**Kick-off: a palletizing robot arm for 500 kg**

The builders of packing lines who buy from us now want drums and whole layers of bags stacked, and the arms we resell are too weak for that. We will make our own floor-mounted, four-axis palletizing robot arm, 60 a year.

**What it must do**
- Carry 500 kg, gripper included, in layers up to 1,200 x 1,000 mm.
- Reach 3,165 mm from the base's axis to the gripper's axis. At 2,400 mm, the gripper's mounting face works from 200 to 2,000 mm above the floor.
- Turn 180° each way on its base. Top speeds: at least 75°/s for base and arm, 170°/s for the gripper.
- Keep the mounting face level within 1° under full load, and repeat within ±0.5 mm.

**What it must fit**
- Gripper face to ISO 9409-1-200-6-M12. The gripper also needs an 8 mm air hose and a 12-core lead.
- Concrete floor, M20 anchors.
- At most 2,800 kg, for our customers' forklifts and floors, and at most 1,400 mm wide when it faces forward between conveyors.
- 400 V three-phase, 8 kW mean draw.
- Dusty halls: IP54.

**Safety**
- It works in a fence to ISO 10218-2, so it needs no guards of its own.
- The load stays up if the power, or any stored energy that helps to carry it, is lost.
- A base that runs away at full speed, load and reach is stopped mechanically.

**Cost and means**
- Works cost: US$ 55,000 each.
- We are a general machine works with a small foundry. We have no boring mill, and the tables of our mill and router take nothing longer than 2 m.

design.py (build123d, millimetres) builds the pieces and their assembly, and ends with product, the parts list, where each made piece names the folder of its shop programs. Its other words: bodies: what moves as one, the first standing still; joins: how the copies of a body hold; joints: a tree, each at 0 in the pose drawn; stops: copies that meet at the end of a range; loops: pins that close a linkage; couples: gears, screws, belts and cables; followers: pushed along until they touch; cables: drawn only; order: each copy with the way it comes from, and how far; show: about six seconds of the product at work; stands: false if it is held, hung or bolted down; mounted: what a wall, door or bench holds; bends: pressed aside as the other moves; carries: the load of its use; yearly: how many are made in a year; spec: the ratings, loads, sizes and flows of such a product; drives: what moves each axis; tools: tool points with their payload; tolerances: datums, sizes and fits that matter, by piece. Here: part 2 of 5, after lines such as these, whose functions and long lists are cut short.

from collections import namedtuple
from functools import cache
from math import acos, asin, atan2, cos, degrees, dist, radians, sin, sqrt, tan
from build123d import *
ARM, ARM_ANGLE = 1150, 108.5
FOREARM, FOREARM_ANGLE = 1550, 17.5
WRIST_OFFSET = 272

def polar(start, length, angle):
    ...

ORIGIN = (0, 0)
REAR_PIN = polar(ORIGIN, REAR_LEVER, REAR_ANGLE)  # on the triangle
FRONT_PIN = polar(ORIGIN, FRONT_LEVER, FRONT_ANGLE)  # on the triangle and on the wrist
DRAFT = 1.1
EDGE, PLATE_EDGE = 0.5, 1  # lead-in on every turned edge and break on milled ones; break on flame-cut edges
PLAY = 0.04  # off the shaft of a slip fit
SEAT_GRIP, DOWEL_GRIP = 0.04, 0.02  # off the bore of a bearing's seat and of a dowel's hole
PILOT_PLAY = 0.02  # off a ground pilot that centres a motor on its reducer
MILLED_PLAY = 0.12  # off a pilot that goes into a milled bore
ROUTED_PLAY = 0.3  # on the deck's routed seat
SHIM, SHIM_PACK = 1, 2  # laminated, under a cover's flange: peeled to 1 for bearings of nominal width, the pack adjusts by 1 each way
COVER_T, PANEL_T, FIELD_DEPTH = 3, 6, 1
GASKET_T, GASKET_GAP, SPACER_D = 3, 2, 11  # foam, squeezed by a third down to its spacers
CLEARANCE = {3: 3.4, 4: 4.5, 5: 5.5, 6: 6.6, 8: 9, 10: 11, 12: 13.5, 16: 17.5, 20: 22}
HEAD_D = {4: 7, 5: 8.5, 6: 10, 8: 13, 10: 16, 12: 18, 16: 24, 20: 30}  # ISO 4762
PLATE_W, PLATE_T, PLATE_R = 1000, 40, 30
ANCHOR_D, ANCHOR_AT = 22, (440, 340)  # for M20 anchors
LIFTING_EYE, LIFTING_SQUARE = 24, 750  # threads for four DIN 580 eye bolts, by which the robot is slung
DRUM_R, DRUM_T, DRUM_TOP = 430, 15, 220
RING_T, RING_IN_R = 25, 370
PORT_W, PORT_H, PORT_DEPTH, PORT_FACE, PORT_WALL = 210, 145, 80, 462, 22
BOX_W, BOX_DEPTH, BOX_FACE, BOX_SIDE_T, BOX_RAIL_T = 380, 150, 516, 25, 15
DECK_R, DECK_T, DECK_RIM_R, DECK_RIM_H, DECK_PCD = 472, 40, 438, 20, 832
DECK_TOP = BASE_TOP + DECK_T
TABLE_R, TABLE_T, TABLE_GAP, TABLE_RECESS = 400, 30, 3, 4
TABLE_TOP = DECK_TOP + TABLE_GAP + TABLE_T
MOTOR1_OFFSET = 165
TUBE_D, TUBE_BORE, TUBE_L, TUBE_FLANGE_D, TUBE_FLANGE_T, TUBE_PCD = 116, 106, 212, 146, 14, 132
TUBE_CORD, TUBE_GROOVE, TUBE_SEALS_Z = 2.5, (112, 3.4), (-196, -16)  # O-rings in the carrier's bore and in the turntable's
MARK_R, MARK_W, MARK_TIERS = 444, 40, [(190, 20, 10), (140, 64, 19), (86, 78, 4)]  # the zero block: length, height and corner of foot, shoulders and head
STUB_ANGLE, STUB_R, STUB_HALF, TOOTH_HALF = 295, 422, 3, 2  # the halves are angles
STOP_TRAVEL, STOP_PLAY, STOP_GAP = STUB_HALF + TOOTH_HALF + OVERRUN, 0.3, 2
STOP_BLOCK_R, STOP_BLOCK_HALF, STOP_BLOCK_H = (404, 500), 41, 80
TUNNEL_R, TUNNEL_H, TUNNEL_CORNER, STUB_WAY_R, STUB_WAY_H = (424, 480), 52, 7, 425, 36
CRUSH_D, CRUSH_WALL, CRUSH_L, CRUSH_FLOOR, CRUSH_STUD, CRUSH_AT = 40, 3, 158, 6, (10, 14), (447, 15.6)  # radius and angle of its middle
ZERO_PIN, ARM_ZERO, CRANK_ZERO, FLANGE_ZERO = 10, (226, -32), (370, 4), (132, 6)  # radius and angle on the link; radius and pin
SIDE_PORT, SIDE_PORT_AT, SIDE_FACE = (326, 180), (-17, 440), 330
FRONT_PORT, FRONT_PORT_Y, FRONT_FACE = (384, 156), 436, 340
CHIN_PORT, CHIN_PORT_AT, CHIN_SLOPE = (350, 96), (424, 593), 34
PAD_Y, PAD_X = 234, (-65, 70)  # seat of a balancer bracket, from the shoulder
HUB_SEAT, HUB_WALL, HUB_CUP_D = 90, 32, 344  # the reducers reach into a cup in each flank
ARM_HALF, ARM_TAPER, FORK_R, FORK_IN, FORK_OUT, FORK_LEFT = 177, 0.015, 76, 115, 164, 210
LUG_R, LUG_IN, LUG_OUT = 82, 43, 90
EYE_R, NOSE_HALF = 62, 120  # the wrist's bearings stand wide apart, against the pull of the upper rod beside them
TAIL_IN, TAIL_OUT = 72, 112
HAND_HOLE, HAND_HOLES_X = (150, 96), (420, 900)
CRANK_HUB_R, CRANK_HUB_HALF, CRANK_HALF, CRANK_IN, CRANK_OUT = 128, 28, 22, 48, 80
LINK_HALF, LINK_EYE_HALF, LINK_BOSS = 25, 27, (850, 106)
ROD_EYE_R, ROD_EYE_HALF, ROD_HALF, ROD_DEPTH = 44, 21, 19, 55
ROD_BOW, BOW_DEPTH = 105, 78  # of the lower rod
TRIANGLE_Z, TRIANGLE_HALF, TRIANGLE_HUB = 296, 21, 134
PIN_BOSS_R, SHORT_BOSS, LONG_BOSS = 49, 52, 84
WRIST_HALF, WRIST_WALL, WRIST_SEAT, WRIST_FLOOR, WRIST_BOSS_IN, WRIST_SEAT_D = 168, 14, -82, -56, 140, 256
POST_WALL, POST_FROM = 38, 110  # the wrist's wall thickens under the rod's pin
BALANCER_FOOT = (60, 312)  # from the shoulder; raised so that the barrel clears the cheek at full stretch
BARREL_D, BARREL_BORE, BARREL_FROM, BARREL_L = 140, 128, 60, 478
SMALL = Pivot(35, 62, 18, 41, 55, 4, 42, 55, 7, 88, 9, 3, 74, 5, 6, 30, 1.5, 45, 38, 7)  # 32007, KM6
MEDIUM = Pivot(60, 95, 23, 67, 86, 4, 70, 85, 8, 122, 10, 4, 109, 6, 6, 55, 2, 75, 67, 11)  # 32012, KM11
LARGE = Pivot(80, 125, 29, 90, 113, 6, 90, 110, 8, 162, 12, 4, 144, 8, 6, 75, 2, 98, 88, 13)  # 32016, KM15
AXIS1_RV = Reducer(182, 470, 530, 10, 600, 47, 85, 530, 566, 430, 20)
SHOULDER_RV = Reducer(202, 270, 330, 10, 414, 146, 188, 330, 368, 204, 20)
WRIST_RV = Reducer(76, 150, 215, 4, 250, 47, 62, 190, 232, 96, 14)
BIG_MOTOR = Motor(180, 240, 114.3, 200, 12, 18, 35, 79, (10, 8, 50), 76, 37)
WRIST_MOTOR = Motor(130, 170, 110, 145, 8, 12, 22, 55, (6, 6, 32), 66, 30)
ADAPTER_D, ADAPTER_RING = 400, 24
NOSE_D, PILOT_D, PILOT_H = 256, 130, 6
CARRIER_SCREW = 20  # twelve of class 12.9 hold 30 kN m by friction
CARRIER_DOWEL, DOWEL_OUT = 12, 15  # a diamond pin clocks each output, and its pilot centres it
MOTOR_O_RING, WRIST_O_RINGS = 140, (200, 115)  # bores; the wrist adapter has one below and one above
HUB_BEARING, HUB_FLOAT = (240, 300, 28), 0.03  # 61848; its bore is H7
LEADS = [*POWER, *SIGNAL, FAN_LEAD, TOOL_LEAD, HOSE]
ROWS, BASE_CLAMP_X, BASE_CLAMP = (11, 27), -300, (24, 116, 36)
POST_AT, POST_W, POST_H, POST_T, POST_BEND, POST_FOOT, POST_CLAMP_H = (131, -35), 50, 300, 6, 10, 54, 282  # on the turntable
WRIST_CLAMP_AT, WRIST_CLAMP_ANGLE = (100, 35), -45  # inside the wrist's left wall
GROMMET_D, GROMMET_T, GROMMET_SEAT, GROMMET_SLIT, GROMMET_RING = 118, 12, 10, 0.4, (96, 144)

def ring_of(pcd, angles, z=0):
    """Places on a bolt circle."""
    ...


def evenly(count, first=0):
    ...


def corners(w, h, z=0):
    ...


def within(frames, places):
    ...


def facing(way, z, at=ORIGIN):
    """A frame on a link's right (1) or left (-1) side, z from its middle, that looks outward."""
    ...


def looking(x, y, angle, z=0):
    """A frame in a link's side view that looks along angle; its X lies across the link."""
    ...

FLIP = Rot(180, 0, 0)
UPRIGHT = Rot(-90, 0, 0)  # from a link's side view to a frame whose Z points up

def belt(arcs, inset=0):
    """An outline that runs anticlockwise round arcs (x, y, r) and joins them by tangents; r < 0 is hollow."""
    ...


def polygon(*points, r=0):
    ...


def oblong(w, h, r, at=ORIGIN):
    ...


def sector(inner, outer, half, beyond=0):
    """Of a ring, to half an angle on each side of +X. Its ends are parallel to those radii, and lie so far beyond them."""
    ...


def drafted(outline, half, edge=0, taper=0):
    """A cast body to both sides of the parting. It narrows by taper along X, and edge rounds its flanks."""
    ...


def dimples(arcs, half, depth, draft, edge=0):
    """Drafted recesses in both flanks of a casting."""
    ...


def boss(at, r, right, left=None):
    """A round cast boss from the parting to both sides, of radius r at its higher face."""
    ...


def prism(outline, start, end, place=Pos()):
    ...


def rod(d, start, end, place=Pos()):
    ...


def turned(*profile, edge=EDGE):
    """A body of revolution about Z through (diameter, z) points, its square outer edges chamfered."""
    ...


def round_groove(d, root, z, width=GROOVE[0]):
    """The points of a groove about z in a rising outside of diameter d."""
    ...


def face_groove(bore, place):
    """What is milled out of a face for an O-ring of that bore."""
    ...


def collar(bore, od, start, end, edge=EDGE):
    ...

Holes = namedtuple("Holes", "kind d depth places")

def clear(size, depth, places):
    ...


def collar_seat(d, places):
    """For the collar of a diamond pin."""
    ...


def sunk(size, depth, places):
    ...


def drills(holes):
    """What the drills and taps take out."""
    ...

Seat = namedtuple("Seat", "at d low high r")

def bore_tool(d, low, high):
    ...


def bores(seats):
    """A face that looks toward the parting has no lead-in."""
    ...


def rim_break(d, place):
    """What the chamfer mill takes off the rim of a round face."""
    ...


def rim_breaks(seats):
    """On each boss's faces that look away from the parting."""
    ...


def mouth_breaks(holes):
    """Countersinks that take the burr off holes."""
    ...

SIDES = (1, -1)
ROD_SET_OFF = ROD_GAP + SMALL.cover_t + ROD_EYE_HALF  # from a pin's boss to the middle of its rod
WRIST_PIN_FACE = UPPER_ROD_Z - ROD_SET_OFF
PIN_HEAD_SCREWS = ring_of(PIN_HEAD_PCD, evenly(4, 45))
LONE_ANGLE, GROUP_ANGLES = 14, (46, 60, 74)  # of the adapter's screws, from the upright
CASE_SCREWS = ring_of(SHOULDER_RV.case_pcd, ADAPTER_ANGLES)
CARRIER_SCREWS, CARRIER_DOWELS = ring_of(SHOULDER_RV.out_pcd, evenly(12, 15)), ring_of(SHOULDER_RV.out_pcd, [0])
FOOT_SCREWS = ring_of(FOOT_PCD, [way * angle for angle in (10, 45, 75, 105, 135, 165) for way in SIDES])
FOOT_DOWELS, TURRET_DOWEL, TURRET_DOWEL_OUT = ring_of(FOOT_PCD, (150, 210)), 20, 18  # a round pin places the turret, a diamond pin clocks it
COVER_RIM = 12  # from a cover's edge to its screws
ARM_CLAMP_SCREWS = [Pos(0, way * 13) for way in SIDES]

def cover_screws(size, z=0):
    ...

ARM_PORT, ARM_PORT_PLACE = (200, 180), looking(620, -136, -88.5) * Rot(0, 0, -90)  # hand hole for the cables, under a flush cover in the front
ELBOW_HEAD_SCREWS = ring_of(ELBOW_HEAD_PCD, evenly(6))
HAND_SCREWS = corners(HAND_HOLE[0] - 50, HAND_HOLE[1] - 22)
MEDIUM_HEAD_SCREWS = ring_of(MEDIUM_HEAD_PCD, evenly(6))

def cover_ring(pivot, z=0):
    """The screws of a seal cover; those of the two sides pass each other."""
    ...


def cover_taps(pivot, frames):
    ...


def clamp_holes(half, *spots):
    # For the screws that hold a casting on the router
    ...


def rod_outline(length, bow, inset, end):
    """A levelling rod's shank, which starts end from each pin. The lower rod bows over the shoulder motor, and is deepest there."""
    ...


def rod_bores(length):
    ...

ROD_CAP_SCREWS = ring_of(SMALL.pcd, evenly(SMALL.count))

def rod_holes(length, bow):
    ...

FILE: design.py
@cache
def rod_body(length, bow):
    with BuildPart() as body:
        add(drafted(belt(rod_outline(length, bow, 0, 0)), ROD_HALF, 5))
        for x, way in ((0, 1), (length, -1)):
            add(drafted(belt([(x, 0, ROD_EYE_R - 4), (x + way * 110, bow * 0.39, ROD_DEPTH / 2 - 6)]), ROD_HALF - 1, 5))
            add(boss((x, 0), ROD_EYE_R, ROD_EYE_HALF))
        add(dimples(rod_outline(length, bow, 11, 75), ROD_HALF + 1, 8, 15, 3), mode=Mode.SUBTRACT)
    return body.part


def levelling_rod(length, bow):
    with BuildPart() as part:
        add(rod_body(length, bow))
        add(bores(rod_bores(length)), mode=Mode.SUBTRACT)
        add(drills(rod_holes(length, bow)), mode=Mode.SUBTRACT)
    return part.part


def make_lower_rod():
    return levelling_rod(ARM, ROD_BOW)


def make_upper_rod():
    return levelling_rod(FOREARM, 0)


TRIANGLE_OUTLINE = [(0, 0, 52), (*FRONT_PIN, 43), (*REAR_PIN, 43)]
TRIANGLE_WINDOW = [(0, 48, 34), (300, 216, 12), (-190, 106, 16)]
HUB_OUT, HUB_IN = SHORT_BOSS / 2, TRIANGLE_HUB - SHORT_BOSS / 2
TRIANGLE_BORES = [Seat(ORIGIN, LARGE.od - SEAT_GRIP, -HUB_IN, HUB_OUT, LUG_R), *[Seat(at, SMALL.sleeve, -HUB_OUT, HUB_OUT, PIN_BOSS_R) for at in (FRONT_PIN, REAR_PIN)]]
TRIANGLE_HOLES = [
    clamp_holes(TRIANGLE_HALF, (120, 52), (300, 258), (-235, 130)),
    cover_taps(LARGE, [facing(1, HUB_OUT), facing(-1, HUB_IN)]),
    Holes("blind", 6, 14, within([facing(1, HUB_OUT, FRONT_PIN), facing(-1, HUB_OUT, REAR_PIN)], PIN_HEAD_SCREWS)),
]


@cache
def triangle_body():
    with BuildPart() as frame:
        add(drafted(belt(TRIANGLE_OUTLINE), TRIANGLE_HALF))
        add(dimples(TRIANGLE_WINDOW, TRIANGLE_HALF, TRIANGLE_HALF, 2 * DRAFT), mode=Mode.SUBTRACT)
        fillet(frame.faces().filter_by(Plane.XY).edges(), 9)
    with BuildPart() as body:
        add(frame.part)
        add([boss(seat.at, seat.r, seat.high, -seat.low) for seat in TRIANGLE_BORES])
    return body.part


def make_triangle():
    with BuildPart() as part:
        add(triangle_body())
        add(bores(TRIANGLE_BORES), mode=Mode.SUBTRACT)
        add(rim_breaks(TRIANGLE_BORES), mode=Mode.SUBTRACT)
        add(drills(TRIANGLE_HOLES), mode=Mode.SUBTRACT)
    return part.part


# ================================================================ wrist
WRIST_OUTLINE = [(0, 0, 58), (130, 20, 100), (480, -60, 20), (480, 200, 20), (*FRONT_PIN, 44)]
WRIST_RIM = [(220, 70), (122, 92), (-17, 142), (-83, 180), (LONG_BOSS - WRIST_PIN_FACE, 212), (LONG_BOSS - WRIST_PIN_FACE, 350), (220, 350)]  # seen from the front
POST_WEB = [(390, 180, 17), (*FRONT_PIN, PIN_BOSS_R + 3)]  # ties the pin's boss to the wall, and runs into the boss on its tangent
AXIS4 = Pos(WRIST_OFFSET, 0, 0) * UPRIGHT
WRIST_CASE_SCREWS = ring_of(WRIST_RV.case_pcd, evenly(12, 15))
WRIST_PIN_BACK = facing(-1, LONG_BOSS - WRIST_PIN_FACE, FRONT_PIN)
WRIST_AIR, WRIST_SOCKET = [Pos(x, WRIST_FLOOR - 6, z) * UPRIGHT for x, z in ((128, -108), (152, -132))]  # the gripper's air port and its socket
WRIST_CLAMP_PLACE = facing(-1, WRIST_HALF - WRIST_WALL, WRIST_CLAMP_AT) * Rot(0, 0, 180 - WRIST_CLAMP_ANGLE)
WRIST_OUT = WRIST_HALF + 3
WRIST_BORES = [Seat(ORIGIN, MEDIUM.sleeve, -WRIST_OUT, WRIST_OUT, EYE_R), Seat(FRONT_PIN, SMALL.sleeve, WRIST_PIN_FACE - LONG_BOSS, WRIST_PIN_FACE, PIN_BOSS_R)]
WRIST_HOLES = [
    clear(6, 24, [facing(way, WRIST_OUT, (x, -30)) for x in (150, 240) for way in SIDES]),  # hold it on the router
    Holes("tap", 10, 22, [WRIST_AIR]),
    Holes("drill", 8, 22, [Pos(x, WRIST_FLOOR - 6, z) * UPRIGHT for x, z in ((135, 60), (404, 48), (372, -100))]),  # drain the cup
    Holes("tap", 16, 22, [WRIST_SOCKET]),
    clear(6, WRIST_WALL + 1, within(WRIST_CLAMP_PLACE * Pos(0, 0, WRIST_WALL), ARM_CLAMP_SCREWS)),
    Holes("ream", FLANGE_ZERO[1], WRIST_FLOOR - WRIST_SEAT + 1, [AXIS4 * Pos(-FLANGE_ZERO[0], 0, WRIST_SEAT) * FLIP]),
    clear(8, WRIST_FLOOR - WRIST_SEAT + 1, within(AXIS4 * Pos(0, 0, WRIST_SEAT) * FLIP, WRIST_CASE_SCREWS)),
    Holes("blind", 6, 14, within(facing(1, WRIST_OUT), MEDIUM_HEAD_SCREWS)),
    Holes("blind", 6, 14, within(WRIST_PIN_BACK, PIN_HEAD_SCREWS)),
]


def wrist_plan(inset):
    return belt([(WRIST_OFFSET, 0, WRIST_HALF - inset), (-100, WRIST_HALF - inset - 5, 5), (-100, inset + 5 - WRIST_HALF, 5)])


@cache
def wrist_body():
    with BuildPart() as body:
        add(drafted(belt(WRIST_OUTLINE), WRIST_HALF + 5))
        add(prism(wrist_plan(0), -150, 350, UPRIGHT), mode=Mode.INTERSECT)
        add(drafted(polygon((WRIST_OFFSET - 20, 160), (FRONT_PIN[0] - 10, 225), (FRONT_PIN[0] - 10, 290), (WRIST_OFFSET - 20, 215)), WRIST_HALF))
        add(drafted(belt(POST_WEB), WRIST_HALF - 18))
        add(rod(WRIST_SEAT_D, WRIST_SEAT, WRIST_FLOOR, AXIS4))
        add([boss(ORIGIN, EYE_R, WRIST_OUT), boss(FRONT_PIN, PIN_BOSS_R, WRIST_PIN_FACE, 0)])
    return body.part


@cache
def wrist_room():
    inner = WRIST_HALF - WRIST_WALL
    with BuildPart() as post:
        add(prism(polygon((WRIST_OFFSET + 10, POST_FROM), (480, POST_FROM), (480, 360), (WRIST_OFFSET + 10, 360)), 60, 200))
        add(turned((0, POST_FROM - 1), (2 * inner + 1, POST_FROM - 1), (2 * (WRIST_HALF - POST_WALL), POST_FROM + 70), (2 * (WRIST_HALF - POST_WALL), 370), (0, 370), edge=0).moved(AXIS4), mode=Mode.SUBTRACT)
    with BuildPart() as room:
        add(prism(wrist_plan(WRIST_WALL), WRIST_FLOOR - 6, 350, UPRIGHT))
        add(post.part, mode=Mode.SUBTRACT)
        add(prism(polygon((-110, -150), (105, -150), (105, 0), (-110, 0)), -inner, inner))
        add(rod(WRIST_SEAT_D + 6, -100, WRIST_FLOOR, AXIS4), mode=Mode.SUBTRACT)
        add([rod(2 * EYE_R - 12, WRIST_BOSS_IN, 200, facing(way, 0)) for way in SIDES], mode=Mode.SUBTRACT)
        add(rod(2 * PIN_BOSS_R + 10, WRIST_PIN_FACE - LONG_BOSS, 250, Pos(*FRONT_PIN)), mode=Mode.SUBTRACT)
        add(prism(polygon(*WRIST_RIM), 70, 520, looking(0, 0, 0)))
    return room.part


def make_wrist():
    with BuildPart() as part:
        add(wrist_body())
        add(wrist_room(), mode=Mode.SUBTRACT)
        add(bore_tool(WRIST_RV.back_d, WRIST_SEAT, WRIST_FLOOR + 2).moved(AXIS4), mode=Mode.SUBTRACT)
        add(bores(WRIST_BORES), mode=Mode.SUBTRACT)
        add([*rim_breaks(WRIST_BORES), rim_break(WRIST_SEAT_D, AXIS4 * Pos(0, 0, WRIST_SEAT) * FLIP)], mode=Mode.SUBTRACT)
        add(drills(WRIST_HOLES), mode=Mode.SUBTRACT)
    return part.part


# ================================================================ base: a weldment under a screwed deck
ANCHORS = [Pos(sx * a, sy * b, PLATE_T) for a, b in (ANCHOR_AT, ANCHOR_AT[::-1]) for sx in SIDES for sy in SIDES]
BASE_CLAMP_PLACE, BASE_CLAMP_SCREWS = Pos(BASE_CLAMP_X, 0, PLATE_T), [Pos(0, way * 50) for way in SIDES]
EARTH_PLACE, PANEL_EARTH = Pos(-290, -150, PLATE_T), Pos(-30, 40)
LOCK_WASHER_T, LUG_T, LUG_L = 0.7, 1.2, 24
SEAL_WASHER_T = 1  # a bonded seal closes each screw hole that passes a gasket by
PLATE_HOLES = [Holes("blind", 6, 14, [*within(BASE_CLAMP_PLACE, BASE_CLAMP_SCREWS), EARTH_PLACE]), Holes("flat", 50, 3, ANCHORS), Holes("drill", ANCHOR_D, PLATE_T + 1, ANCHORS),
               Holes("ream", 20, PLATE_T + 1, [Pos(way * ANCHOR_AT[0], way * ANCHOR_AT[0], PLATE_T) for way in SIDES]),
               Holes("tap", LIFTING_EYE, PLATE_T + 1, corners(LIFTING_SQUARE, LIFTING_SQUARE, PLATE_T))]
PORT_ANGLES = (-90, 0, 90)
PORT_COVER, PANEL = (PORT_W - 6, PORT_H - 6), (BOX_W - 4, DRUM_TOP - PLATE_T - 4)
DRUM_H = DRUM_TOP - PLATE_T
PORT_GAP = degrees(asin((PORT_W / 2 + 0.2) / (DRUM_R - DRUM_T)))  # half the angle of a notch
BOX_GAP = degrees(asin(BOX_W / 2 / (DRUM_R - DRUM_T)))
DECK_SCREWS = ring_of(DECK_PCD, evenly(24, 7.5))
DECK_DOWELS = ring_of(DECK_PCD - 30, (45, 135, 225, 315))
AXIS1_CASE_SCREWS = ring_of(AXIS1_RV.case_pcd, evenly(24, 7.5))
AXIS1_CARRIER_SCREWS = ring_of(AXIS1_RV.out_pcd, range(120, 421, 20))  # none under the motor
MARK_PLACE = Pos(0, -MARK_R, DECK_TOP)
MARK_SCREWS, MARK_DOWELS, MARK_DOWEL = [Pos(way * 82, 0) for way in SIDES], [Pos(way * 56, 0) for way in SIDES], 10
MARK_PIN_L, MARK_PIN_OUT = 36, 18  # of the block's round pin and its diamond pin
STOP_TURN = Rot(0, 0, STUB_ANGLE - 180)  # the stop stands opposite the stub
STOP_SCREWS = ring_of(906, [way * angle for way in SIDES for angle in (35, 39)])  # together they shear at 460 kN; the tube starts to fold at 180
POST_PLACE = Pos(*POST_AT) * Rot(0, 90, 0)  # the post is drawn flat: its foot lies at x = 0, and it rises along -X
POST_SCREWS = [Pos(0, way * 13, POST_FOOT - 14) * Rot(0, -90, 0) for way in SIDES]
TABLE_ZERO = Pos(0, -TABLE_R, TABLE_TOP - TABLE_T / 2) * Rot(90, 0, 0)
MOTOR1_PLACE = Pos(0, MOTOR1_OFFSET, TABLE_TOP)
TUBE_SCREWS = ring_of(TUBE_PCD, evenly(4, 45))


def plate(outline, t, holes=()):
    with BuildPart() as part:
        extrude(outline, amount=t, dir=(0, 0, 1))
        if holes:
            add(drills(holes), mode=Mode.SUBTRACT)
    return part.part


def annulus(outer_r, inner_r):
    with BuildSketch() as outline:
        Circle(outer_r)
        Circle(inner_r, mode=Mode.SUBTRACT)
    return outline.sketch


def make_floor_plate():
    with BuildPart() as part:
        extrude(oblong(PLATE_W, PLATE_W, PLATE_R), amount=PLATE_T)
        chamfer(part.edges().group_by(Axis.Z)[-1], PLATE_EDGE)
        add(drills(PLATE_HOLES), mode=Mode.SUBTRACT)
        add(mouth_breaks([PLATE_HOLES[1], *PLATE_HOLES[3:]]), mode=Mode.SUBTRACT)
    return part.part


def make_drum():
    """Rolled, open at the back for the connector box. The notches' radial edges are the weld preparation."""
    with BuildPart() as part:
        with BuildSketch(Plane.XZ.rotated((0, 0, BOX_GAP - 180))):
            with Locations((DRUM_R - DRUM_T / 2, DRUM_H / 2)):
                Rectangle(DRUM_T, DRUM_H)
        revolve(axis=Axis.Z, revolution_arc=360 - 2 * BOX_GAP)
        for angle in PORT_ANGLES:
            with BuildSketch(Plane.XZ.rotated((0, 0, angle - PORT_GAP))):
                with Locations((DRUM_R, 0)):
                    Rectangle(4 * DRUM_T, 2 * PORT_H + 0.4)
            revolve(axis=Axis.Z, revolution_arc=2 * PORT_GAP, mode=Mode.SUBTRACT)
    return part.part


def frame_outline(w, h, wall, r):
    with BuildSketch() as outline:
        Rectangle(w, h)
        fillet(outline.vertices().group_by(Axis.Y)[-1], r)
        RectangleRounded(w - 2 * wall, h - 2 * wall, 20, mode=Mode.SUBTRACT)
    return outline.sketch


PORT_FRAME_HOLES = [Holes("blind", 6, 12, cover_screws(PORT_COVER, PORT_DEPTH))]
BOX_SIDE_HOLES = [Holes("blind", 6, 12, [looking(BOX_DEPTH / 2, way * (PANEL[1] / 2 - COVER_RIM), 0, (BOX_W - PANEL[0]) / 2 + COVER_RIM) for way in SIDES])]


def make_port_frame():
    return plate(frame_outline(PORT_W, PORT_H, PORT_WALL, 8), PORT_DEPTH, PORT_FRAME_HOLES)


def make_box_side():
    """Two sides and two rails make the connector box."""
    return plate(Rectangle(BOX_DEPTH, DRUM_H), BOX_SIDE_T, BOX_SIDE_HOLES)


def make_box_rail():
    return plate(Rectangle(BOX_DEPTH, BOX_W - 2 * BOX_SIDE_T), BOX_RAIL_T)


RING_FACE = Pos(0, 0, RING_T)
TOP_RING_HOLES = [Holes("spot", 14, 5, within(RING_FACE, DECK_DOWELS)),  # for the heads of the screws that hold it on the router
                  Holes("tap", 12, RING_T + 1, within(RING_FACE, DECK_SCREWS)), Holes("ream", 8 - DOWEL_GRIP, RING_T + 1, within(RING_FACE, DECK_DOWELS)),
                  Holes("blind", 10, 18, [Pos(0, -DRUM_R, RING_T / 2) * Rot(90, 0, 0)])]  # takes the earth strap of the robot's fence


def make_top_ring():
    return plate(annulus(DRUM_R, RING_IN_R), RING_T, TOP_RING_HOLES)


DECK_FACE, DECK_BORE = Pos(0, 0, DECK_T), AXIS1_RV.body_d + ROUTED_PLAY
DECK_HOLES = [
    Holes("ream", 8, DECK_T + 1, within(DECK_FACE, DECK_DOWELS)),
    sunk(12, 13, within(DECK_FACE, DECK_SCREWS)), clear(12, DECK_T + 1, within(DECK_FACE, DECK_SCREWS)),
    sunk(16, 17, within(DECK_FACE, AXIS1_CASE_SCREWS)), clear(16, DECK_T + 1, within(DECK_FACE, AXIS1_CASE_SCREWS)),
    Holes("tap", 10, DECK_T + 1, within(Pos(0, -MARK_R, DECK_T), MARK_SCREWS)),
    Holes("tap", 16, DECK_T + 1, within(DECK_FACE * STOP_TURN, STOP_SCREWS)),
    collar_seat(MARK_DOWEL, within(Pos(0, -MARK_R, DECK_T), MARK_DOWELS[1:])),
    Holes("ream", MARK_DOWEL - DOWEL_GRIP, DECK_T + 1, within(Pos(0, -MARK_R, DECK_T), MARK_DOWELS)),
]


def make_deck():
    with BuildPart() as part:
        add(plate(annulus(DECK_R, DECK_BORE / 2), DECK_T))
        extrude(annulus(DECK_R + 1, DECK_RIM_R), amount=DECK_RIM_H, mode=Mode.SUBTRACT)
        chamfer(part.edges().filter_by(GeomType.CIRCLE).group_by(Axis.Z)[0].sort_by(SortBy.RADIUS)[0], 1)
        chamfer(part.edges().filter_by(GeomType.CIRCLE).group_by(SortBy.RADIUS)[-1], PLATE_EDGE)
        add(drills(DECK_HOLES), mode=Mode.SUBTRACT)
        add(mouth_breaks([holes for holes in DECK_HOLES if holes.kind == "flat"]), mode=Mode.SUBTRACT)
    return part.part


def motor_screws(motor, z=0):
    return ring_of(motor.pcd, evenly(4, 45), z)


TABLE_FACE, TABLE_SEAT = Pos(0, 0, TABLE_T), AXIS1_RV.carrier_d
TABLE_BORES = [(0, TUBE_D), (MOTOR1_OFFSET, PILOT_D)]
TABLE_PLUGS, AXIS1_DRAIN = ring_of(300, (180, 270)), Pos(-67, 0, AXIS1_RV.length)  # fill, vent and drain the gear room of axis 1
TABLE_CLAMPS = ring_of(600, evenly(4, 45))  # hold it on the router
TABLE_HOLES = [
    Holes("drill", 8, TABLE_T + 1, within(TABLE_FACE, TABLE_CLAMPS)),
    clear(16, TABLE_T + 1, within(TABLE_FACE, AXIS1_CARRIER_SCREWS)),
    Holes("tap", 16, TABLE_T + 1, within(TABLE_FACE, FOOT_SCREWS)),
    collar_seat(TURRET_DOWEL, within(TABLE_FACE, FOOT_DOWELS[1:])),
    Holes("ream", TURRET_DOWEL - DOWEL_GRIP, TABLE_T + 1, within(TABLE_FACE, FOOT_DOWELS)),
    Holes("tap", 12, TABLE_T + 1, within(Pos(0, MOTOR1_OFFSET, TABLE_T), motor_screws(BIG_MOTOR))),
    Holes("blind", 6, 12, within(TABLE_FACE, TUBE_SCREWS)),
    Holes("blind", 8, 16, within(TABLE_FACE * POST_PLACE, POST_SCREWS)),
    Holes("tap", 10, TABLE_T + 1, within(TABLE_FACE, TABLE_PLUGS)),
    Holes("ream", ZERO_PIN, 20, [Pos(0, 0, TABLE_T - TABLE_TOP) * TABLE_ZERO]),
]


def turntable_outline():
    with BuildSketch() as outline:
        with BuildLine():
            rim = CenterArc(ORIGIN, TABLE_R, STUB_ANGLE + STUB_HALF, 360 - 2 * STUB_HALF)
            stub = CenterArc(ORIGIN, STUB_R, STUB_ANGLE - STUB_HALF, 2 * STUB_HALF)
            Line(rim @ 1, stub @ 0)
            Line(stub @ 1, rim @ 0)
        make_face()
        fillet(outline.vertices(), 4)
    return outline.sketch


def make_turntable():
    with BuildPart() as part:
        extrude(turntable_outline(), amount=TABLE_T, dir=(0, 0, 1))
        add(rod(TABLE_SEAT, -1, TABLE_RECESS), mode=Mode.SUBTRACT)
        add([bore_tool(d, -2, TABLE_T).moved(Pos(0, y)) for y, d in TABLE_BORES], mode=Mode.SUBTRACT)
        add(drills(TABLE_HOLES), mode=Mode.SUBTRACT)
    return part.part


TUBE_HOLES = [clear(6, TUBE_FLANGE_T + 1, within(Pos(0, 0, TUBE_FLANGE_T), TUBE_SCREWS))]
GROMMET_FLOOR = TUBE_FLANGE_T - GROMMET_SEAT


def drilled(body, holes):
    with BuildPart() as part:
        add(body)
        add(drills(holes), mode=Mode.SUBTRACT)
    return part.part


def make_centre_tube():
    """Guards the cables, and holds the grease of axis 1 back."""
    od, (root, width) = TUBE_D - 0.2, TUBE_GROOVE
    grooves = [p for z in TUBE_SEALS_Z for p in round_groove(od, root, z, width)]
    return drilled(turned((TUBE_BORE, -TUBE_L), (od, -TUBE_L), *grooves, (od, 0), (TUBE_FLANGE_D, 0), (TUBE_FLANGE_D, TUBE_FLANGE_T),
                          (GROMMET_D, TUBE_FLANGE_T), (GROMMET_D, GROMMET_FLOOR), (TUBE_BORE, GROMMET_FLOOR), edge=1), TUBE_HOLES)


def make_grommet():
    """Closes the centre tube round the leads, which are laid in through its slits. It is 1 mm wider than its seat, and its ring squeezes it by a sixth."""
    with BuildPart() as part:
        with BuildSketch():
            Circle((GROMMET_D + 1) / 2)
            for lead in LEADS:
                with Locations(Pos(*polar(ORIGIN, *lead.grommet)) * Rot(0, 0, lead.grommet[1])):
                    Circle(lead.d / 2, mode=Mode.SUBTRACT)
                    Rectangle(GROMMET_D, GROMMET_SLIT, align=(Align.MIN, Align.CENTER), mode=Mode.SUBTRACT)
        extrude(amount=GROMMET_T)
    return part.part


def make_grommet_ring():
    return plate(annulus(GROMMET_RING[1] / 2, GROMMET_RING[0] / 2), COVER_T, [clear(6, COVER_T + 1, within(Pos(0, 0, COVER_T), TUBE_SCREWS))])


POST_HOLES = [clear(8, POST_T + 1, within(POST_SCREWS, [Pos(0, 0, POST_T)])), clear(6, POST_T + 1, within(Pos(-POST_CLAMP_H, 0, POST_T), ARM_CLAMP_SCREWS))]


def make_cable_post():
    """Holds the wrist's leads under the shoulder."""
    with BuildPart() as part:
        with BuildSketch(Plane.XZ) as side:
            Polygon((0, 0), (0, POST_FOOT), (-POST_T, POST_FOOT), (-POST_T, POST_T), (-POST_H, POST_T), (-POST_H, 0), align=None)
            for corner, r in ((ORIGIN, POST_BEND + POST_T), ((-POST_T, POST_T), POST_BEND)):
                fillet(side.vertices().sort_by_distance(corner)[0], r)
        extrude(amount=POST_W / 2, both=True)
        add(drills(POST_HOLES), mode=Mode.SUBTRACT)
    return part.part


MARK_FOOT_H, MARK_SHOULDER_H, MARK_H = [high for _, high, _ in MARK_TIERS]
MARK_HOLES = [
    clear(10, MARK_FOOT_H + 1, within(Pos(0, 0, MARK_FOOT_H), MARK_SCREWS)),
    Holes("ream", MARK_DOWEL, MARK_SHOULDER_H + 1, within(Pos(0, 0, MARK_SHOULDER_H), MARK_DOWELS)),
    Holes("ream", ZERO_PIN, MARK_W + 1, [Pos(0, TABLE_R - MARK_W / 2, -DECK_TOP) * TABLE_ZERO]),
]


def make_zero_block():
    """Dowelled to the deck's rim, outside the stub's way. It guides the zero pin into the turntable's rim, and no stop acts on it."""
    with BuildPart() as part:
        for length, high, r in MARK_TIERS:
            extrude(oblong(length, MARK_W, r), amount=high)
        add(drills(MARK_HOLES), mode=Mode.SUBTRACT)
    return part.part


# ================================================================ stop of axis 1
# Block and slide are drawn about axis 1. The slide is greased, and guided over 87 mm, 41 from the tooth's middle: it would lock only at a friction of 1.
STOP_SINK, STOP_BLOCK_CORNER, TOOTH_ROOT = 18, 3, 6
STOP_BLOCK_HOLES = [sunk(16, STOP_SINK, within(Pos(0, 0, STOP_BLOCK_H), STOP_SCREWS)), clear(16, STOP_BLOCK_H + 1, within(Pos(0, 0, STOP_BLOCK_H), STOP_SCREWS))]
CRUSH_SEATS = [Rot(0, 0, way * CRUSH_AT[1]) * Pos(CRUSH_AT[0], -way * CRUSH_L / 2, TUNNEL_H / 2) * Rot(-90 * way, 0, 0) for way in SIDES]
SLIDE_HOLES = [Holes("blind", CRUSH_STUD[0], CRUSH_STUD[1] + 3, CRUSH_SEATS)]
SLIDE_H, TOOTH_H = TUNNEL_H - STOP_PLAY, STUB_WAY_H - 1

def tunnel(inset=0):
    """Its ends meet the tubes squarely."""
    return sector(TUNNEL_R[0] + inset, TUNNEL_R[1] - inset, CRUSH_AT[1] + STOP_TRAVEL, CRUSH_L / 2 - inset)


def stub_way(inset=0):
    return sector(TABLE_R + STOP_GAP + inset, STUB_WAY_R - inset, STOP_BLOCK_HALF + 2)


def stop_block_outline():
    with BuildSketch() as outline:
        add(sector(*STOP_BLOCK_R, STOP_BLOCK_HALF))
        fillet(outline.vertices(), STOP_BLOCK_CORNER)
    return outline.sketch


def make_stop_block():
    """It covers the slide; its tunnel overhangs the deck's rim, so that dirt falls out."""
    with BuildPart() as part:
        extrude(stop_block_outline(), amount=STOP_BLOCK_H, dir=(0, 0, 1))
        chamfer(part.faces().filter_by(Plane.XY).edges(), PLATE_EDGE)
        with BuildSketch() as way:
            add(tunnel())
            fillet(way.vertices(), TUNNEL_CORNER)
        extrude(amount=TUNNEL_H, mode=Mode.SUBTRACT)
        add(prism(stub_way(), 0, STUB_WAY_H), mode=Mode.SUBTRACT)
        add(drills(STOP_BLOCK_HOLES), mode=Mode.SUBTRACT)
        add(mouth_breaks(STOP_BLOCK_HOLES[:1]), mode=Mode.SUBTRACT)
    return part.part


def slide_body():
    return sector(TUNNEL_R[0] + STOP_PLAY, TUNNEL_R[1] - STOP_PLAY, CRUSH_AT[1], -CRUSH_L / 2)


def slide_outline():
    """With the tooth that the stub meets."""
    with BuildSketch() as outline:
        add(slide_body())
        add(sector(TABLE_R + STOP_GAP, CRUSH_AT[0], TOOTH_HALF))
        fillet(outline.vertices().sort_by(Axis.X)[:2], STOP_GAP)
    return outline.sketch


def make_stop_slide():
    with BuildPart() as part:
        with BuildSketch() as outline:
            add(slide_outline())
            fillet([outline.vertices().sort_by_distance(polar(ORIGIN, TUNNEL_R[0], way * TOOTH_HALF))[0] for way in SIDES], TOOTH_ROOT)
        extrude(amount=TOOTH_H)
        add(prism(slide_body(), 0, SLIDE_H))
        add(drills(SLIDE_HOLES), mode=Mode.SUBTRACT)
    return part.part


def make_crush_tube():
    (stud, stud_l), bore, neck = CRUSH_STUD, CRUSH_D - 2 * CRUSH_WALL, CRUSH_STUD[0] - 2.2
    return turned((0, -stud_l), (stud - 2, -stud_l), (stud, 1 - stud_l), (stud, -3.5), (neck, -3.5), (neck, 0), (CRUSH_D, 0), (CRUSH_D, CRUSH_L),
                  (bore, CRUSH_L), (bore, CRUSH_FLOOR), (0, CRUSH_FLOOR))


# ================================================================ covers
FAN_W, FAN_T, FAN_HOLES, FAN_OPENING = 119, 38, 105, 104  # 120 mm fan
PLUG_AT, PLUG_CUTOUT, PLUG_SCREWS = (118, 4), (36, 82), corners(32, 103)  # size 16B heavy-duty connector
BOARD, BOARD_T, BOARD_SCREWS, BOARD_PLUG, STANDOFF_L = (84, 64), 1.6, corners(74, 54), (-26, 14), 10
CELLS_Y = (-18, 0)
AIR_AT = (66, -52)


# A cover's sunk field: its distance from the edge, and its corners' radius.
PORT_FIELD, SIDE_FIELD, FRONT_FIELD = (8, 30), (20, 12), (10, 30)
FIELD_FLOOR = COVER_T - FIELD_DEPTH


def field_outline(size, field, inset=0):
    rim, r = field[0] + inset, field[1] - inset
    return oblong(size[0] - 2 * rim, size[1] - 2 * rim, max(r, 1))


def cover(size, r=8, screws=None, openings=(), t=COVER_T, field=None, edge=0):
    with BuildPart() as part:
        with BuildSketch():
            RectangleRounded(*size, r)
            with Locations(*(screws or cover_screws(size))):
                Circle(CLEARANCE[6] / 2, mode=Mode.SUBTRACT)
        extrude(amount=t)
        if field:
            add(prism(field_outline(size, field), FIELD_FLOOR, t), mode=Mode.SUBTRACT)
        if edge:
            face = part.faces().sort_by(Axis.Z)[-1]
            rims = [face.outer_wire(), *([max(face.inner_wires(), key=lambda wire: wire.length)] if field else [])]
            chamfer([side for rim in rims for side in rim.edges()], edge)
        for opening in openings:
            add(opening, mode=Mode.SUBTRACT)
    return part.part


def make_base_cover():
    return cover(PORT_COVER, field=PORT_FIELD, edge=EDGE)


def make_battery_cover():
    """The left cover of the base carries the board, so that four screws free the cells."""
    return cover(PORT_COVER, openings=drills([clear(3, COVER_T + 1, within(Pos(0, 0, COVER_T), BOARD_SCREWS))]), field=PORT_FIELD, edge=EDGE)


def gasket(size, opening):
    """Closed-cell foam, self-adhesive on the cover's side."""
    with BuildPart() as part:
        with BuildSketch():
            RectangleRounded(*size, 8)
            RectangleRounded(*opening, 20, mode=Mode.SUBTRACT)
            with Locations(*cover_screws(size)):
                Circle(SPACER_D / 2, mode=Mode.SUBTRACT)
        extrude(amount=GASKET_T)
    return part.part


def make_port_gasket():
    return gasket(PORT_COVER, (PORT_W - 2 * PORT_WALL, PORT_H - 2 * PORT_WALL))


def make_panel_gasket():
    return gasket(PANEL, (BOX_W - 2 * BOX_SIDE_T, DRUM_H - 2 * BOX_RAIL_T))


def make_side_cover():
    return cover(SIDE_PORT, field=SIDE_FIELD, edge=EDGE)


def make_chin_cover():
    return cover(CHIN_PORT)


def make_arm_cover():
    return cover(ARM_PORT, screws=[*cover_screws(ARM_PORT), *ARM_CLAMP_SCREWS])


def make_forearm_cover():
    return cover(HAND_HOLE, 30, [*HAND_SCREWS, *ARM_CLAMP_SCREWS])


def make_fan_cover():
    return cover(FRONT_PORT, openings=[rod(FAN_OPENING, -1, 5), *(rod(CLEARANCE[4], -1, 5, p) for p in corners(FAN_HOLES, FAN_HOLES))], field=FRONT_FIELD, edge=EDGE)


PLUG_PLACES = [Pos(way * PLUG_AT[0], PLUG_AT[1]) for way in SIDES]
PANEL_HOLES = [clear(4, PANEL_T + 1, within(Pos(0, 0, PANEL_T), within(PLUG_PLACES, PLUG_SCREWS))), clear(6, PANEL_T + 1, [PANEL_EARTH * Pos(0, 0, PANEL_T)])]


def make_connector_panel():
    cutouts = [prism(oblong(*PLUG_CUTOUT, 3), -1, PANEL_T + 1, place) for place in PLUG_PLACES]
    return cover(PANEL, openings=[*cutouts, rod(14.5, -1, PANEL_T + 1, Pos(*AIR_AT)), *drills(PANEL_HOLES)], t=PANEL_T, edge=EDGE)


def make_battery_board():
    with BuildPart() as part:
        with BuildSketch():
            RectangleRounded(*BOARD, 3)
            with Locations(*BOARD_SCREWS):
                Circle(1.6, mode=Mode.SUBTRACT)
            with Locations(*[(way * 23.25, y - way * 6) for y in CELLS_Y for way in SIDES]):
                Circle(1.32, mode=Mode.SUBTRACT)  # for the pegs of the AA holders
        extrude(amount=BOARD_T)
    return part.part


# ================================================================ drives: made pieces
ADAPTER_CROWN, CROWN_D, ADAPTER_SINK = 38, 316, 15
ADAPTER_RECESS = SHOULDER_RV.length - SHOULDER_RV.flange_to + 2
MOTOR_PLATE_T, MOTOR_PLATE_W = 20, BIG_MOTOR.square  # on axis 1 it clears the centre tube's flange by 2
GREASE_PLUGS = ring_of(240, evenly(4), ADAPTER_CROWN)
ADAPTER_POCKET_W = HEAD_D[16] + 2
LONE_SCREWS = ring_of(SHOULDER_RV.case_pcd, [q + s * LONE_ANGLE for q in (90, 270) for s in SIDES], ADAPTER_RING)
ADAPTER_HOLES = [
    sunk(16, ADAPTER_SINK, LONE_SCREWS), clear(16, ADAPTER_RING + 1, within(Pos(0, 0, ADAPTER_RING), CASE_SCREWS)),
    Holes("tap", 12, ADAPTER_CROWN - ADAPTER_RECESS + 1, motor_screws(BIG_MOTOR, ADAPTER_CROWN)),
    Holes("tap", 10, ADAPTER_CROWN - ADAPTER_RECESS + 1, GREASE_PLUGS),
    Holes("tap", 10, ADAPTER_RING + 1, ring_of(SHOULDER_RV.case_pcd, evenly(4), ADAPTER_RING)),  # jack it off the case
]


def adapter_pockets(inset=0):
    """Each takes the heads of three screws."""
    with BuildSketch() as outline:
        for q in (90, 270):
            for s in SIDES:
                with BuildLine(mode=Mode.PRIVATE):
                    path = CenterArc(ORIGIN, SHOULDER_RV.case_pcd / 2, q + s * GROUP_ANGLES[0], s * (GROUP_ANGLES[-1] - GROUP_ANGLES[0]))
                SlotArc(path.edge(), ADAPTER_POCKET_W - 2 * inset)
    return outline.sketch


def adapter_ring():
    od, seat = ADAPTER_D, SHOULDER_RV.back_d
    return turned((seat, 0), (od, 0), (od, ADAPTER_RING), (CROWN_D, ADAPTER_RING), (CROWN_D, ADAPTER_CROWN), (PILOT_D, ADAPTER_CROWN),
                  (PILOT_D, ADAPTER_RECESS), (seat, ADAPTER_RECESS), edge=1)


def make_shoulder_adapter():
    with BuildPart() as part:
        add(adapter_ring())
        add(prism(adapter_pockets(), ADAPTER_RING - ADAPTER_SINK, ADAPTER_RING), mode=Mode.SUBTRACT)
        add(drills(ADAPTER_HOLES), mode=Mode.SUBTRACT)
        add(mouth_breaks(ADAPTER_HOLES[:1]), mode=Mode.SUBTRACT)
        extrude(Pos(0, 0, ADAPTER_RING) * adapter_pockets(-EDGE), amount=-2 * EDGE, taper=45, mode=Mode.SUBTRACT)
    return part.part


MOTOR_PLATE_FACES = [FLIP, Pos(0, 0, MOTOR_PLATE_T)]
MOTOR_PLATE_HOLES = [clear(12, MOTOR_PLATE_T + 1, motor_screws(BIG_MOTOR, MOTOR_PLATE_T))]


def make_motor_plate():
    """Takes the Ø114.3 pilot and Ø200 bolt circle of a 180 mm servo flange."""
    with BuildPart() as part:
        extrude(oblong(MOTOR_PLATE_W, MOTOR_PLATE_W, 6), amount=MOTOR_PLATE_T)
        add(rod(PILOT_D - PILOT_PLAY, -PILOT_H, 0))
        add(rod(BIG_MOTOR.pilot_d, -PILOT_H, MOTOR_PLATE_T), mode=Mode.SUBTRACT)
        rounds = part.edges().filter_by(GeomType.CIRCLE)
        chamfer([e for e in rounds.group_by(Axis.Z)[0] + rounds.group_by(Axis.Z)[-1] if e.radius > 10], EDGE)
        add([face_groove(MOTOR_O_RING, face) for face in MOTOR_PLATE_FACES], mode=Mode.SUBTRACT)
        add(drills(MOTOR_PLATE_HOLES), mode=Mode.SUBTRACT)
    return part.part


CRANK_SHAFT_L = HUB_SEAT - CRANK_HUB_HALF
CRANK_SHAFT_HOLES = [clear(CARRIER_SCREW, CRANK_SHAFT_L + 1, CARRIER_SCREWS), collar_seat(CARRIER_DOWEL, within([Pos(), Pos(0, 0, -CRANK_SHAFT_L) * FLIP], CARRIER_DOWELS)),
                     Holes("ream", CARRIER_DOWEL - DOWEL_GRIP, CRANK_SHAFT_L + 1, CARRIER_DOWELS)]


def make_crank_shaft():
    """The left carrier's screws pass through it into the crank. It carries the left wall of the lower arm's hub."""
    seat, width, end = HUB_BEARING[0] + SEAT_GRIP, HUB_BEARING[2], -CRANK_SHAFT_L
    return drilled(turned((PILOT_D, 0), (seat, 0), (seat, -width), (NOSE_D, -width), (NOSE_D, end), (PILOT_D - MILLED_PLAY, end), (PILOT_D - MILLED_PLAY, end - PILOT_H),
                          (110, end - PILOT_H), (110, -PILOT_H - 2), (PILOT_D, -PILOT_H - 2)), CRANK_SHAFT_HOLES)


WRIST_ADAPTER_T, WRIST_ADAPTER_SPIGOT = 14, 8
WRIST_ADAPTER_FACES = [FLIP, Pos(0, 0, WRIST_ADAPTER_T)]
WRIST_ADAPTER_HOLES = [
    clear(8, WRIST_ADAPTER_T + 1, within(Pos(0, 0, WRIST_ADAPTER_T), WRIST_CASE_SCREWS)),
    Holes("tap", 8, WRIST_ADAPTER_T + WRIST_ADAPTER_SPIGOT + 1, motor_screws(WRIST_MOTOR, WRIST_ADAPTER_T)),
    Holes("tap", 10, WRIST_ADAPTER_T + WRIST_ADAPTER_SPIGOT + 1, [Pos(78, 0, WRIST_ADAPTER_T)]),
]


def wrist_adapter_ring():
    spigot, bore = WRIST_RV.back_d - PILOT_PLAY, WRIST_MOTOR.pilot_d
    return turned((bore, -WRIST_ADAPTER_SPIGOT), (spigot, -WRIST_ADAPTER_SPIGOT), (spigot, 0), (WRIST_RV.flange_d, 0),
                  (WRIST_RV.flange_d, WRIST_ADAPTER_T), (bore, WRIST_ADAPTER_T))


def make_wrist_adapter():
    """Takes the Ø110 pilot and Ø145 bolt circle of a 130 mm servo flange."""
    with BuildPart() as part:
        add(wrist_adapter_ring())
        add([face_groove(bore, face) for bore, face in zip(WRIST_O_RINGS, WRIST_ADAPTER_FACES)], mode=Mode.SUBTRACT)
        add(drills(WRIST_ADAPTER_HOLES), mode=Mode.SUBTRACT)
    return part.part


FLANGE_D, FLANGE_T, FLANGE_RECESS = 278, 24, 2
TOOL_SPIGOT, TOOL_REGISTER, TOOL_STEP, TOOL_PCD = 250, 125, 6, 200
FLANGE_FACE = Pos(0, 0, -FLANGE_T) * FLIP
REGISTER_FLOOR, FLANGE_SINK, FLANGE_DOWEL, FLANGE_DOWEL_L = FLANGE_FACE * Pos(0, 0, -TOOL_STEP), 10.5, 10, 30
FLANGE_DOWELS, FLANGE_SCREWS = ring_of(WRIST_RV.out_pcd, [0]), ring_of(WRIST_RV.out_pcd, evenly(12)[1:])
FLANGE_HOLES = [
    sunk(10, FLANGE_SINK, within(REGISTER_FLOOR, FLANGE_SCREWS)), clear(10, FLANGE_T - TOOL_STEP + 1, within(REGISTER_FLOOR, FLANGE_SCREWS)),
    Holes("tap", 12, FLANGE_T + FLANGE_RECESS + 1, within(FLANGE_FACE, ring_of(TOOL_PCD, evenly(12)[1:]))),
    Holes("ream", 12, FLANGE_T + FLANGE_RECESS + 1, within(FLANGE_FACE, ring_of(TOOL_PCD, [0]))),
    collar_seat(FLANGE_DOWEL, FLANGE_DOWELS),
    Holes("ream", FLANGE_DOWEL - DOWEL_GRIP, FLANGE_T - TOOL_STEP + 1, within(REGISTER_FLOOR, FLANGE_DOWELS)),
    Holes("ream", FLANGE_ZERO[1], FLANGE_T + FLANGE_RECESS - TOOL_STEP + 1, [REGISTER_FLOOR * Pos(-FLANGE_ZERO[0], 0)]),
    Holes("tap", 10, FLANGE_T + 1, [FLANGE_FACE]),
]
FLANGE_MOUTHS = [FLANGE_HOLES[0], *FLANGE_HOLES[2:4]]  # the counterbores, and the holes of the gripper's face


def make_tool_flange():
    """Its face is that of ISO 9409-1-200-6-M12: a Ø250 spigot, a Ø125 register and a Ø12 pin hole, with five more M12 between the six."""
    step = TOOL_STEP - FLANGE_T
    with BuildPart() as part:
        add(turned((0, 0), (WRIST_RV.carrier_d, 0), (WRIST_RV.carrier_d, FLANGE_RECESS), (FLANGE_D, FLANGE_RECESS), (FLANGE_D, step), (TOOL_SPIGOT - PLAY, step),
                   (TOOL_SPIGOT - PLAY, -FLANGE_T), (TOOL_REGISTER, -FLANGE_T), (TOOL_REGISTER, step), (0, step)))
        add(drills(FLANGE_HOLES), mode=Mode.SUBTRACT)
        add(mouth_breaks(FLANGE_MOUTHS), mode=Mode.SUBTRACT)
    return part.part


# ================================================================ pivots: made pieces, insides
# A pivot has two bearings in a through bore. The shaft's shoulder, a spacer, a sleeve and a locknut clamp the cones; the covers'
# spigots hold the cups. With full shim packs under the covers the pair has 2 mm of end play, less the 0.4 by which it may be too wide;
# they are peeled on the bench, with a mandrel in the cones, until it has its preload.
# The shaft's head is screwed to the outer link. Each pivot is greased through a plug.
Shaft = namedtuple("Shaft", "pivot shoulder nut_at head screws screw")
ROD_PIN_HEAD, FLAT_HEAD = [(80, 9), (44, 22)], [(116, 10)]
ELBOW_CONE, NOSE_CONE, LINK_CONE = LUG_OUT - LARGE.spigot, NOSE_HALF - MEDIUM.spigot, LINK_EYE_HALF - MEDIUM.spigot
TRIANGLE_CONES = (TRIANGLE_Z - HUB_IN + LARGE.spigot, TRIANGLE_Z + HUB_OUT - LARGE.spigot)
SLEEVE_PROUD = 2


def rod_pin(boss_l):
    shoulder = boss_l + ROD_SET_OFF - SMALL.width
    return Shaft(SMALL, shoulder, shoulder + 2 * SMALL.width, ROD_PIN_HEAD, PIN_HEAD_SCREWS, 6)


def fork_pin(outer, cone, head):
    return Shaft(MEDIUM, outer - cone, 2 * outer + SLEEVE_PROUD, head, MEDIUM_HEAD_SCREWS, 6)


SHORT_PIN, LONG_PIN = rod_pin(SHORT_BOSS), rod_pin(LONG_BOSS)
CRANK_PIN_SIZE, TAIL_PIN_SIZE = fork_pin(CRANK_OUT, LINK_CONE, FLAT_HEAD), fork_pin(TAIL_OUT, LINK_CONE, FLAT_HEAD)
WRIST_SHAFT_SIZE = fork_pin(WRIST_OUT, NOSE_CONE, [*FLAT_HEAD, (84, 32), (62, 54)])
ELBOW_SHAFT_SIZE = Shaft(LARGE, FORK_LEFT - ELBOW_CONE, FORK_LEFT + TRIANGLE_CONES[1], [(134, 12)], ELBOW_HEAD_SCREWS, 8)


def thread_span(size):
    """From the shaft's tip to the end of its full thread."""
    return -size.nut_at - size.pivot.nut_t - 2, -size.nut_at + 0.5


def shaft_holes(size):
    """A stepped head has a thread in its middle, to draw the shaft by."""
    puller = [Holes("blind", 10, 14, [Pos(0, 0, size.head[-1][1])])] if len(size.head) > 1 else []
    return [clear(size.screw, size.head[0][1] + 1, within(Pos(0, 0, size.head[0][1]), size.screws)), *puller]


def abutment(p, z, way):
    """From a cone's face at z, under its cage, up to the seal's land."""
    land = p.sleeve - PLAY
    return [(p.shoulder, z), (p.shoulder, z + way * p.relief), (land, z + way * (p.relief + 2))] if p.shoulder < land else [(land, z)]


def shaft(size):
    """The head stands on z = 0."""
    p, (tip, _) = size.pivot, thread_span(size)
    run_out = -size.nut_at + 2.5 * p.pitch
    head, top = [], 0
    for d, z in size.head:
        head, top = [*head, (d, top), (d, z)], z
    return drilled(turned((0, tip), (p.thread - 2.6, tip), (p.thread, tip + 1.3), (p.thread, run_out), (p.bore - PLAY / 2, run_out), (p.bore - PLAY / 2, -size.shoulder),
                          *abutment(p, -size.shoulder, 1), (p.sleeve - PLAY, 0), *head, (0, top)), shaft_holes(size))


def make_short_rod_pin():
    return shaft(SHORT_PIN)


def make_long_rod_pin():
    return shaft(LONG_PIN)


def make_crank_pin():
    return shaft(CRANK_PIN_SIZE)


def make_tail_pin():
    return shaft(TAIL_PIN_SIZE)


def make_wrist_shaft():
    return shaft(WRIST_SHAFT_SIZE)


def make_elbow_shaft():
    return shaft(ELBOW_SHAFT_SIZE)


def sleeve(pivot, length):
    return turned((pivot.bore, 0), (pivot.sleeve - PLAY, 0), *abutment(pivot, length, -1)[::-1], (pivot.bore, length))


def spacer(pivot, length, play=0):
    return collar(pivot.bore + play, pivot.sleeve - PLAY, 0, length)


def make_crank_sleeve():
    return sleeve(MEDIUM, CRANK_PIN_SIZE.shoulder + SLEEVE_PROUD)


def make_tail_sleeve():
    return sleeve(MEDIUM, TAIL_PIN_SIZE.shoulder + SLEEVE_PROUD)


def make_wrist_sleeve():
    return sleeve(MEDIUM, WRIST_SHAFT_SIZE.shoulder + SLEEVE_PROUD)


def make_elbow_sleeve():
    return sleeve(LARGE, TRIANGLE_CONES[0] - ELBOW_CONE)


def make_wrist_spacer():
    """No seal runs on it, so it is an easy fit on the shaft."""
    return spacer(MEDIUM, 2 * (NOSE_CONE - MEDIUM.width), 0.5)


def make_elbow_spacer():
    return spacer(LARGE, 2 * (ELBOW_CONE - LARGE.width))


def make_triangle_spacer():
    return spacer(LARGE, TRIANGLE_CONES[1] - TRIANGLE_CONES[0] - 2 * LARGE.width)


def seal_cover_holes(p):
    if p is SMALL:
        return [Holes("tap", p.screw, p.cover_t + 1, within(Pos(0, 0, p.cover_t), ROD_CAP_SCREWS))]
    return [clear(p.screw, p.cover_t + 1, cover_ring(p, p.cover_t))]


def cover_spigot(p):
    od = p.od - SEAT_GRIP - PLAY
    return (p.opening, -p.spigot), (od, -p.spigot), (od, SHIM)


def seal_cover(p):
    lip, relief, floor = p.seal_od - 4, p.relief - p.spigot, p.cover_t - p.seal_w
    return drilled(turned(*cover_spigot(p), (p.cover_d, SHIM), (p.cover_d, p.cover_t), (p.seal_od, p.cover_t), (p.seal_od, floor), (lip, floor), (lip, relief), (p.opening, relief)),
                   seal_cover_holes(p))


def make_small_seal_cover():
    return seal_cover(SMALL)


def make_medium_seal_cover():
    return seal_cover(MEDIUM)


def make_large_seal_cover():
    return seal_cover(LARGE)


ROD_CAP_T, ROD_CAP_SINK = 14, 5
ROD_CAP_HOLES = [sunk(5, ROD_CAP_SINK, within(Pos(0, 0, ROD_CAP_T), ROD_CAP_SCREWS)), clear(5, ROD_CAP_T + 1, within(Pos(0, 0, ROD_CAP_T), ROD_CAP_SCREWS)),
                 Holes("tap", 10, 7, [Pos(0, 0, ROD_CAP_T)])]
TRIANGLE_CAP_T = 54
TRIANGLE_CAP_HOLES = [clear(8, LARGE.cover_t + 1, cover_ring(LARGE, LARGE.cover_t)), Holes("tap", 10, 43, [Pos(0, 0, TRIANGLE_CAP_T)])]


def cap(p, steps, holes):
    """A closed cover, hollow over the locknut."""
    room, outside, top = p.nut_t + 3 - p.spigot, [], SHIM
    for d, z in steps:
        outside, top = [*outside, (d, top), (d, z)], z
    return drilled(turned((0, room), (p.opening, room), *cover_spigot(p), *outside, (0, top)), holes)


def make_rod_cap():
    return cap(SMALL, [(SMALL.cover_d, ROD_CAP_T)], ROD_CAP_HOLES)


def make_triangle_cap():
    return cap(LARGE, [(LARGE.cover_d, LARGE.cover_t), (120, 30), (82, TRIANGLE_CAP_T)], TRIANGLE_CAP_HOLES)


# ================================================================ balancers, insides
# Each is a gas spring that pulls. Nitrogen fills the liner above the piston and the jacket round the liner: 4.4 l at 18 bar with the rod drawn in,
# 27 bar with the arm level (31 after a quick stroke). That is 7.3 to 10.8 kN a barrel, and together 2.7, 4.2, 5.7 and 6.7 kN m with the arm 30, 45, 66
# and 90 degrees forward: the empty arm, and a tenth to a third of the load. It is charged once it is pinned on, with 50 ml of oil for the seals.
JOURNAL_D, BUSH_D, EYE_T, BALANCER_EYE_R = 25, 32, 30, 31
BRACKET_W, BRACKET_T, EAR_T, EAR_GAP = 72, 15, 15, 31
EAR_HEIGHT = BALANCER_FOOT[1] - PAD_Y - BRACKET_T
PLUG_FLANGE, PLUG_FLOOR, PLUG_SPIGOT = 8, 6, 18
BARREL_BANDS, BARREL_THREAD_L, WORKING_BAR = (34, BARREL_L - 34), 19, 35
GLAND_FLANGE, GLAND_THREAD, GLAND_PITCH, GLAND_THREAD_END, GLAND_SPIGOT, GLAND_END = 7, 134, 1.5, -14, -38, -43
LINER_D, LINER_BORE, LINER_PLAY, LINER_PORT = 90, 80, 0.2, 6
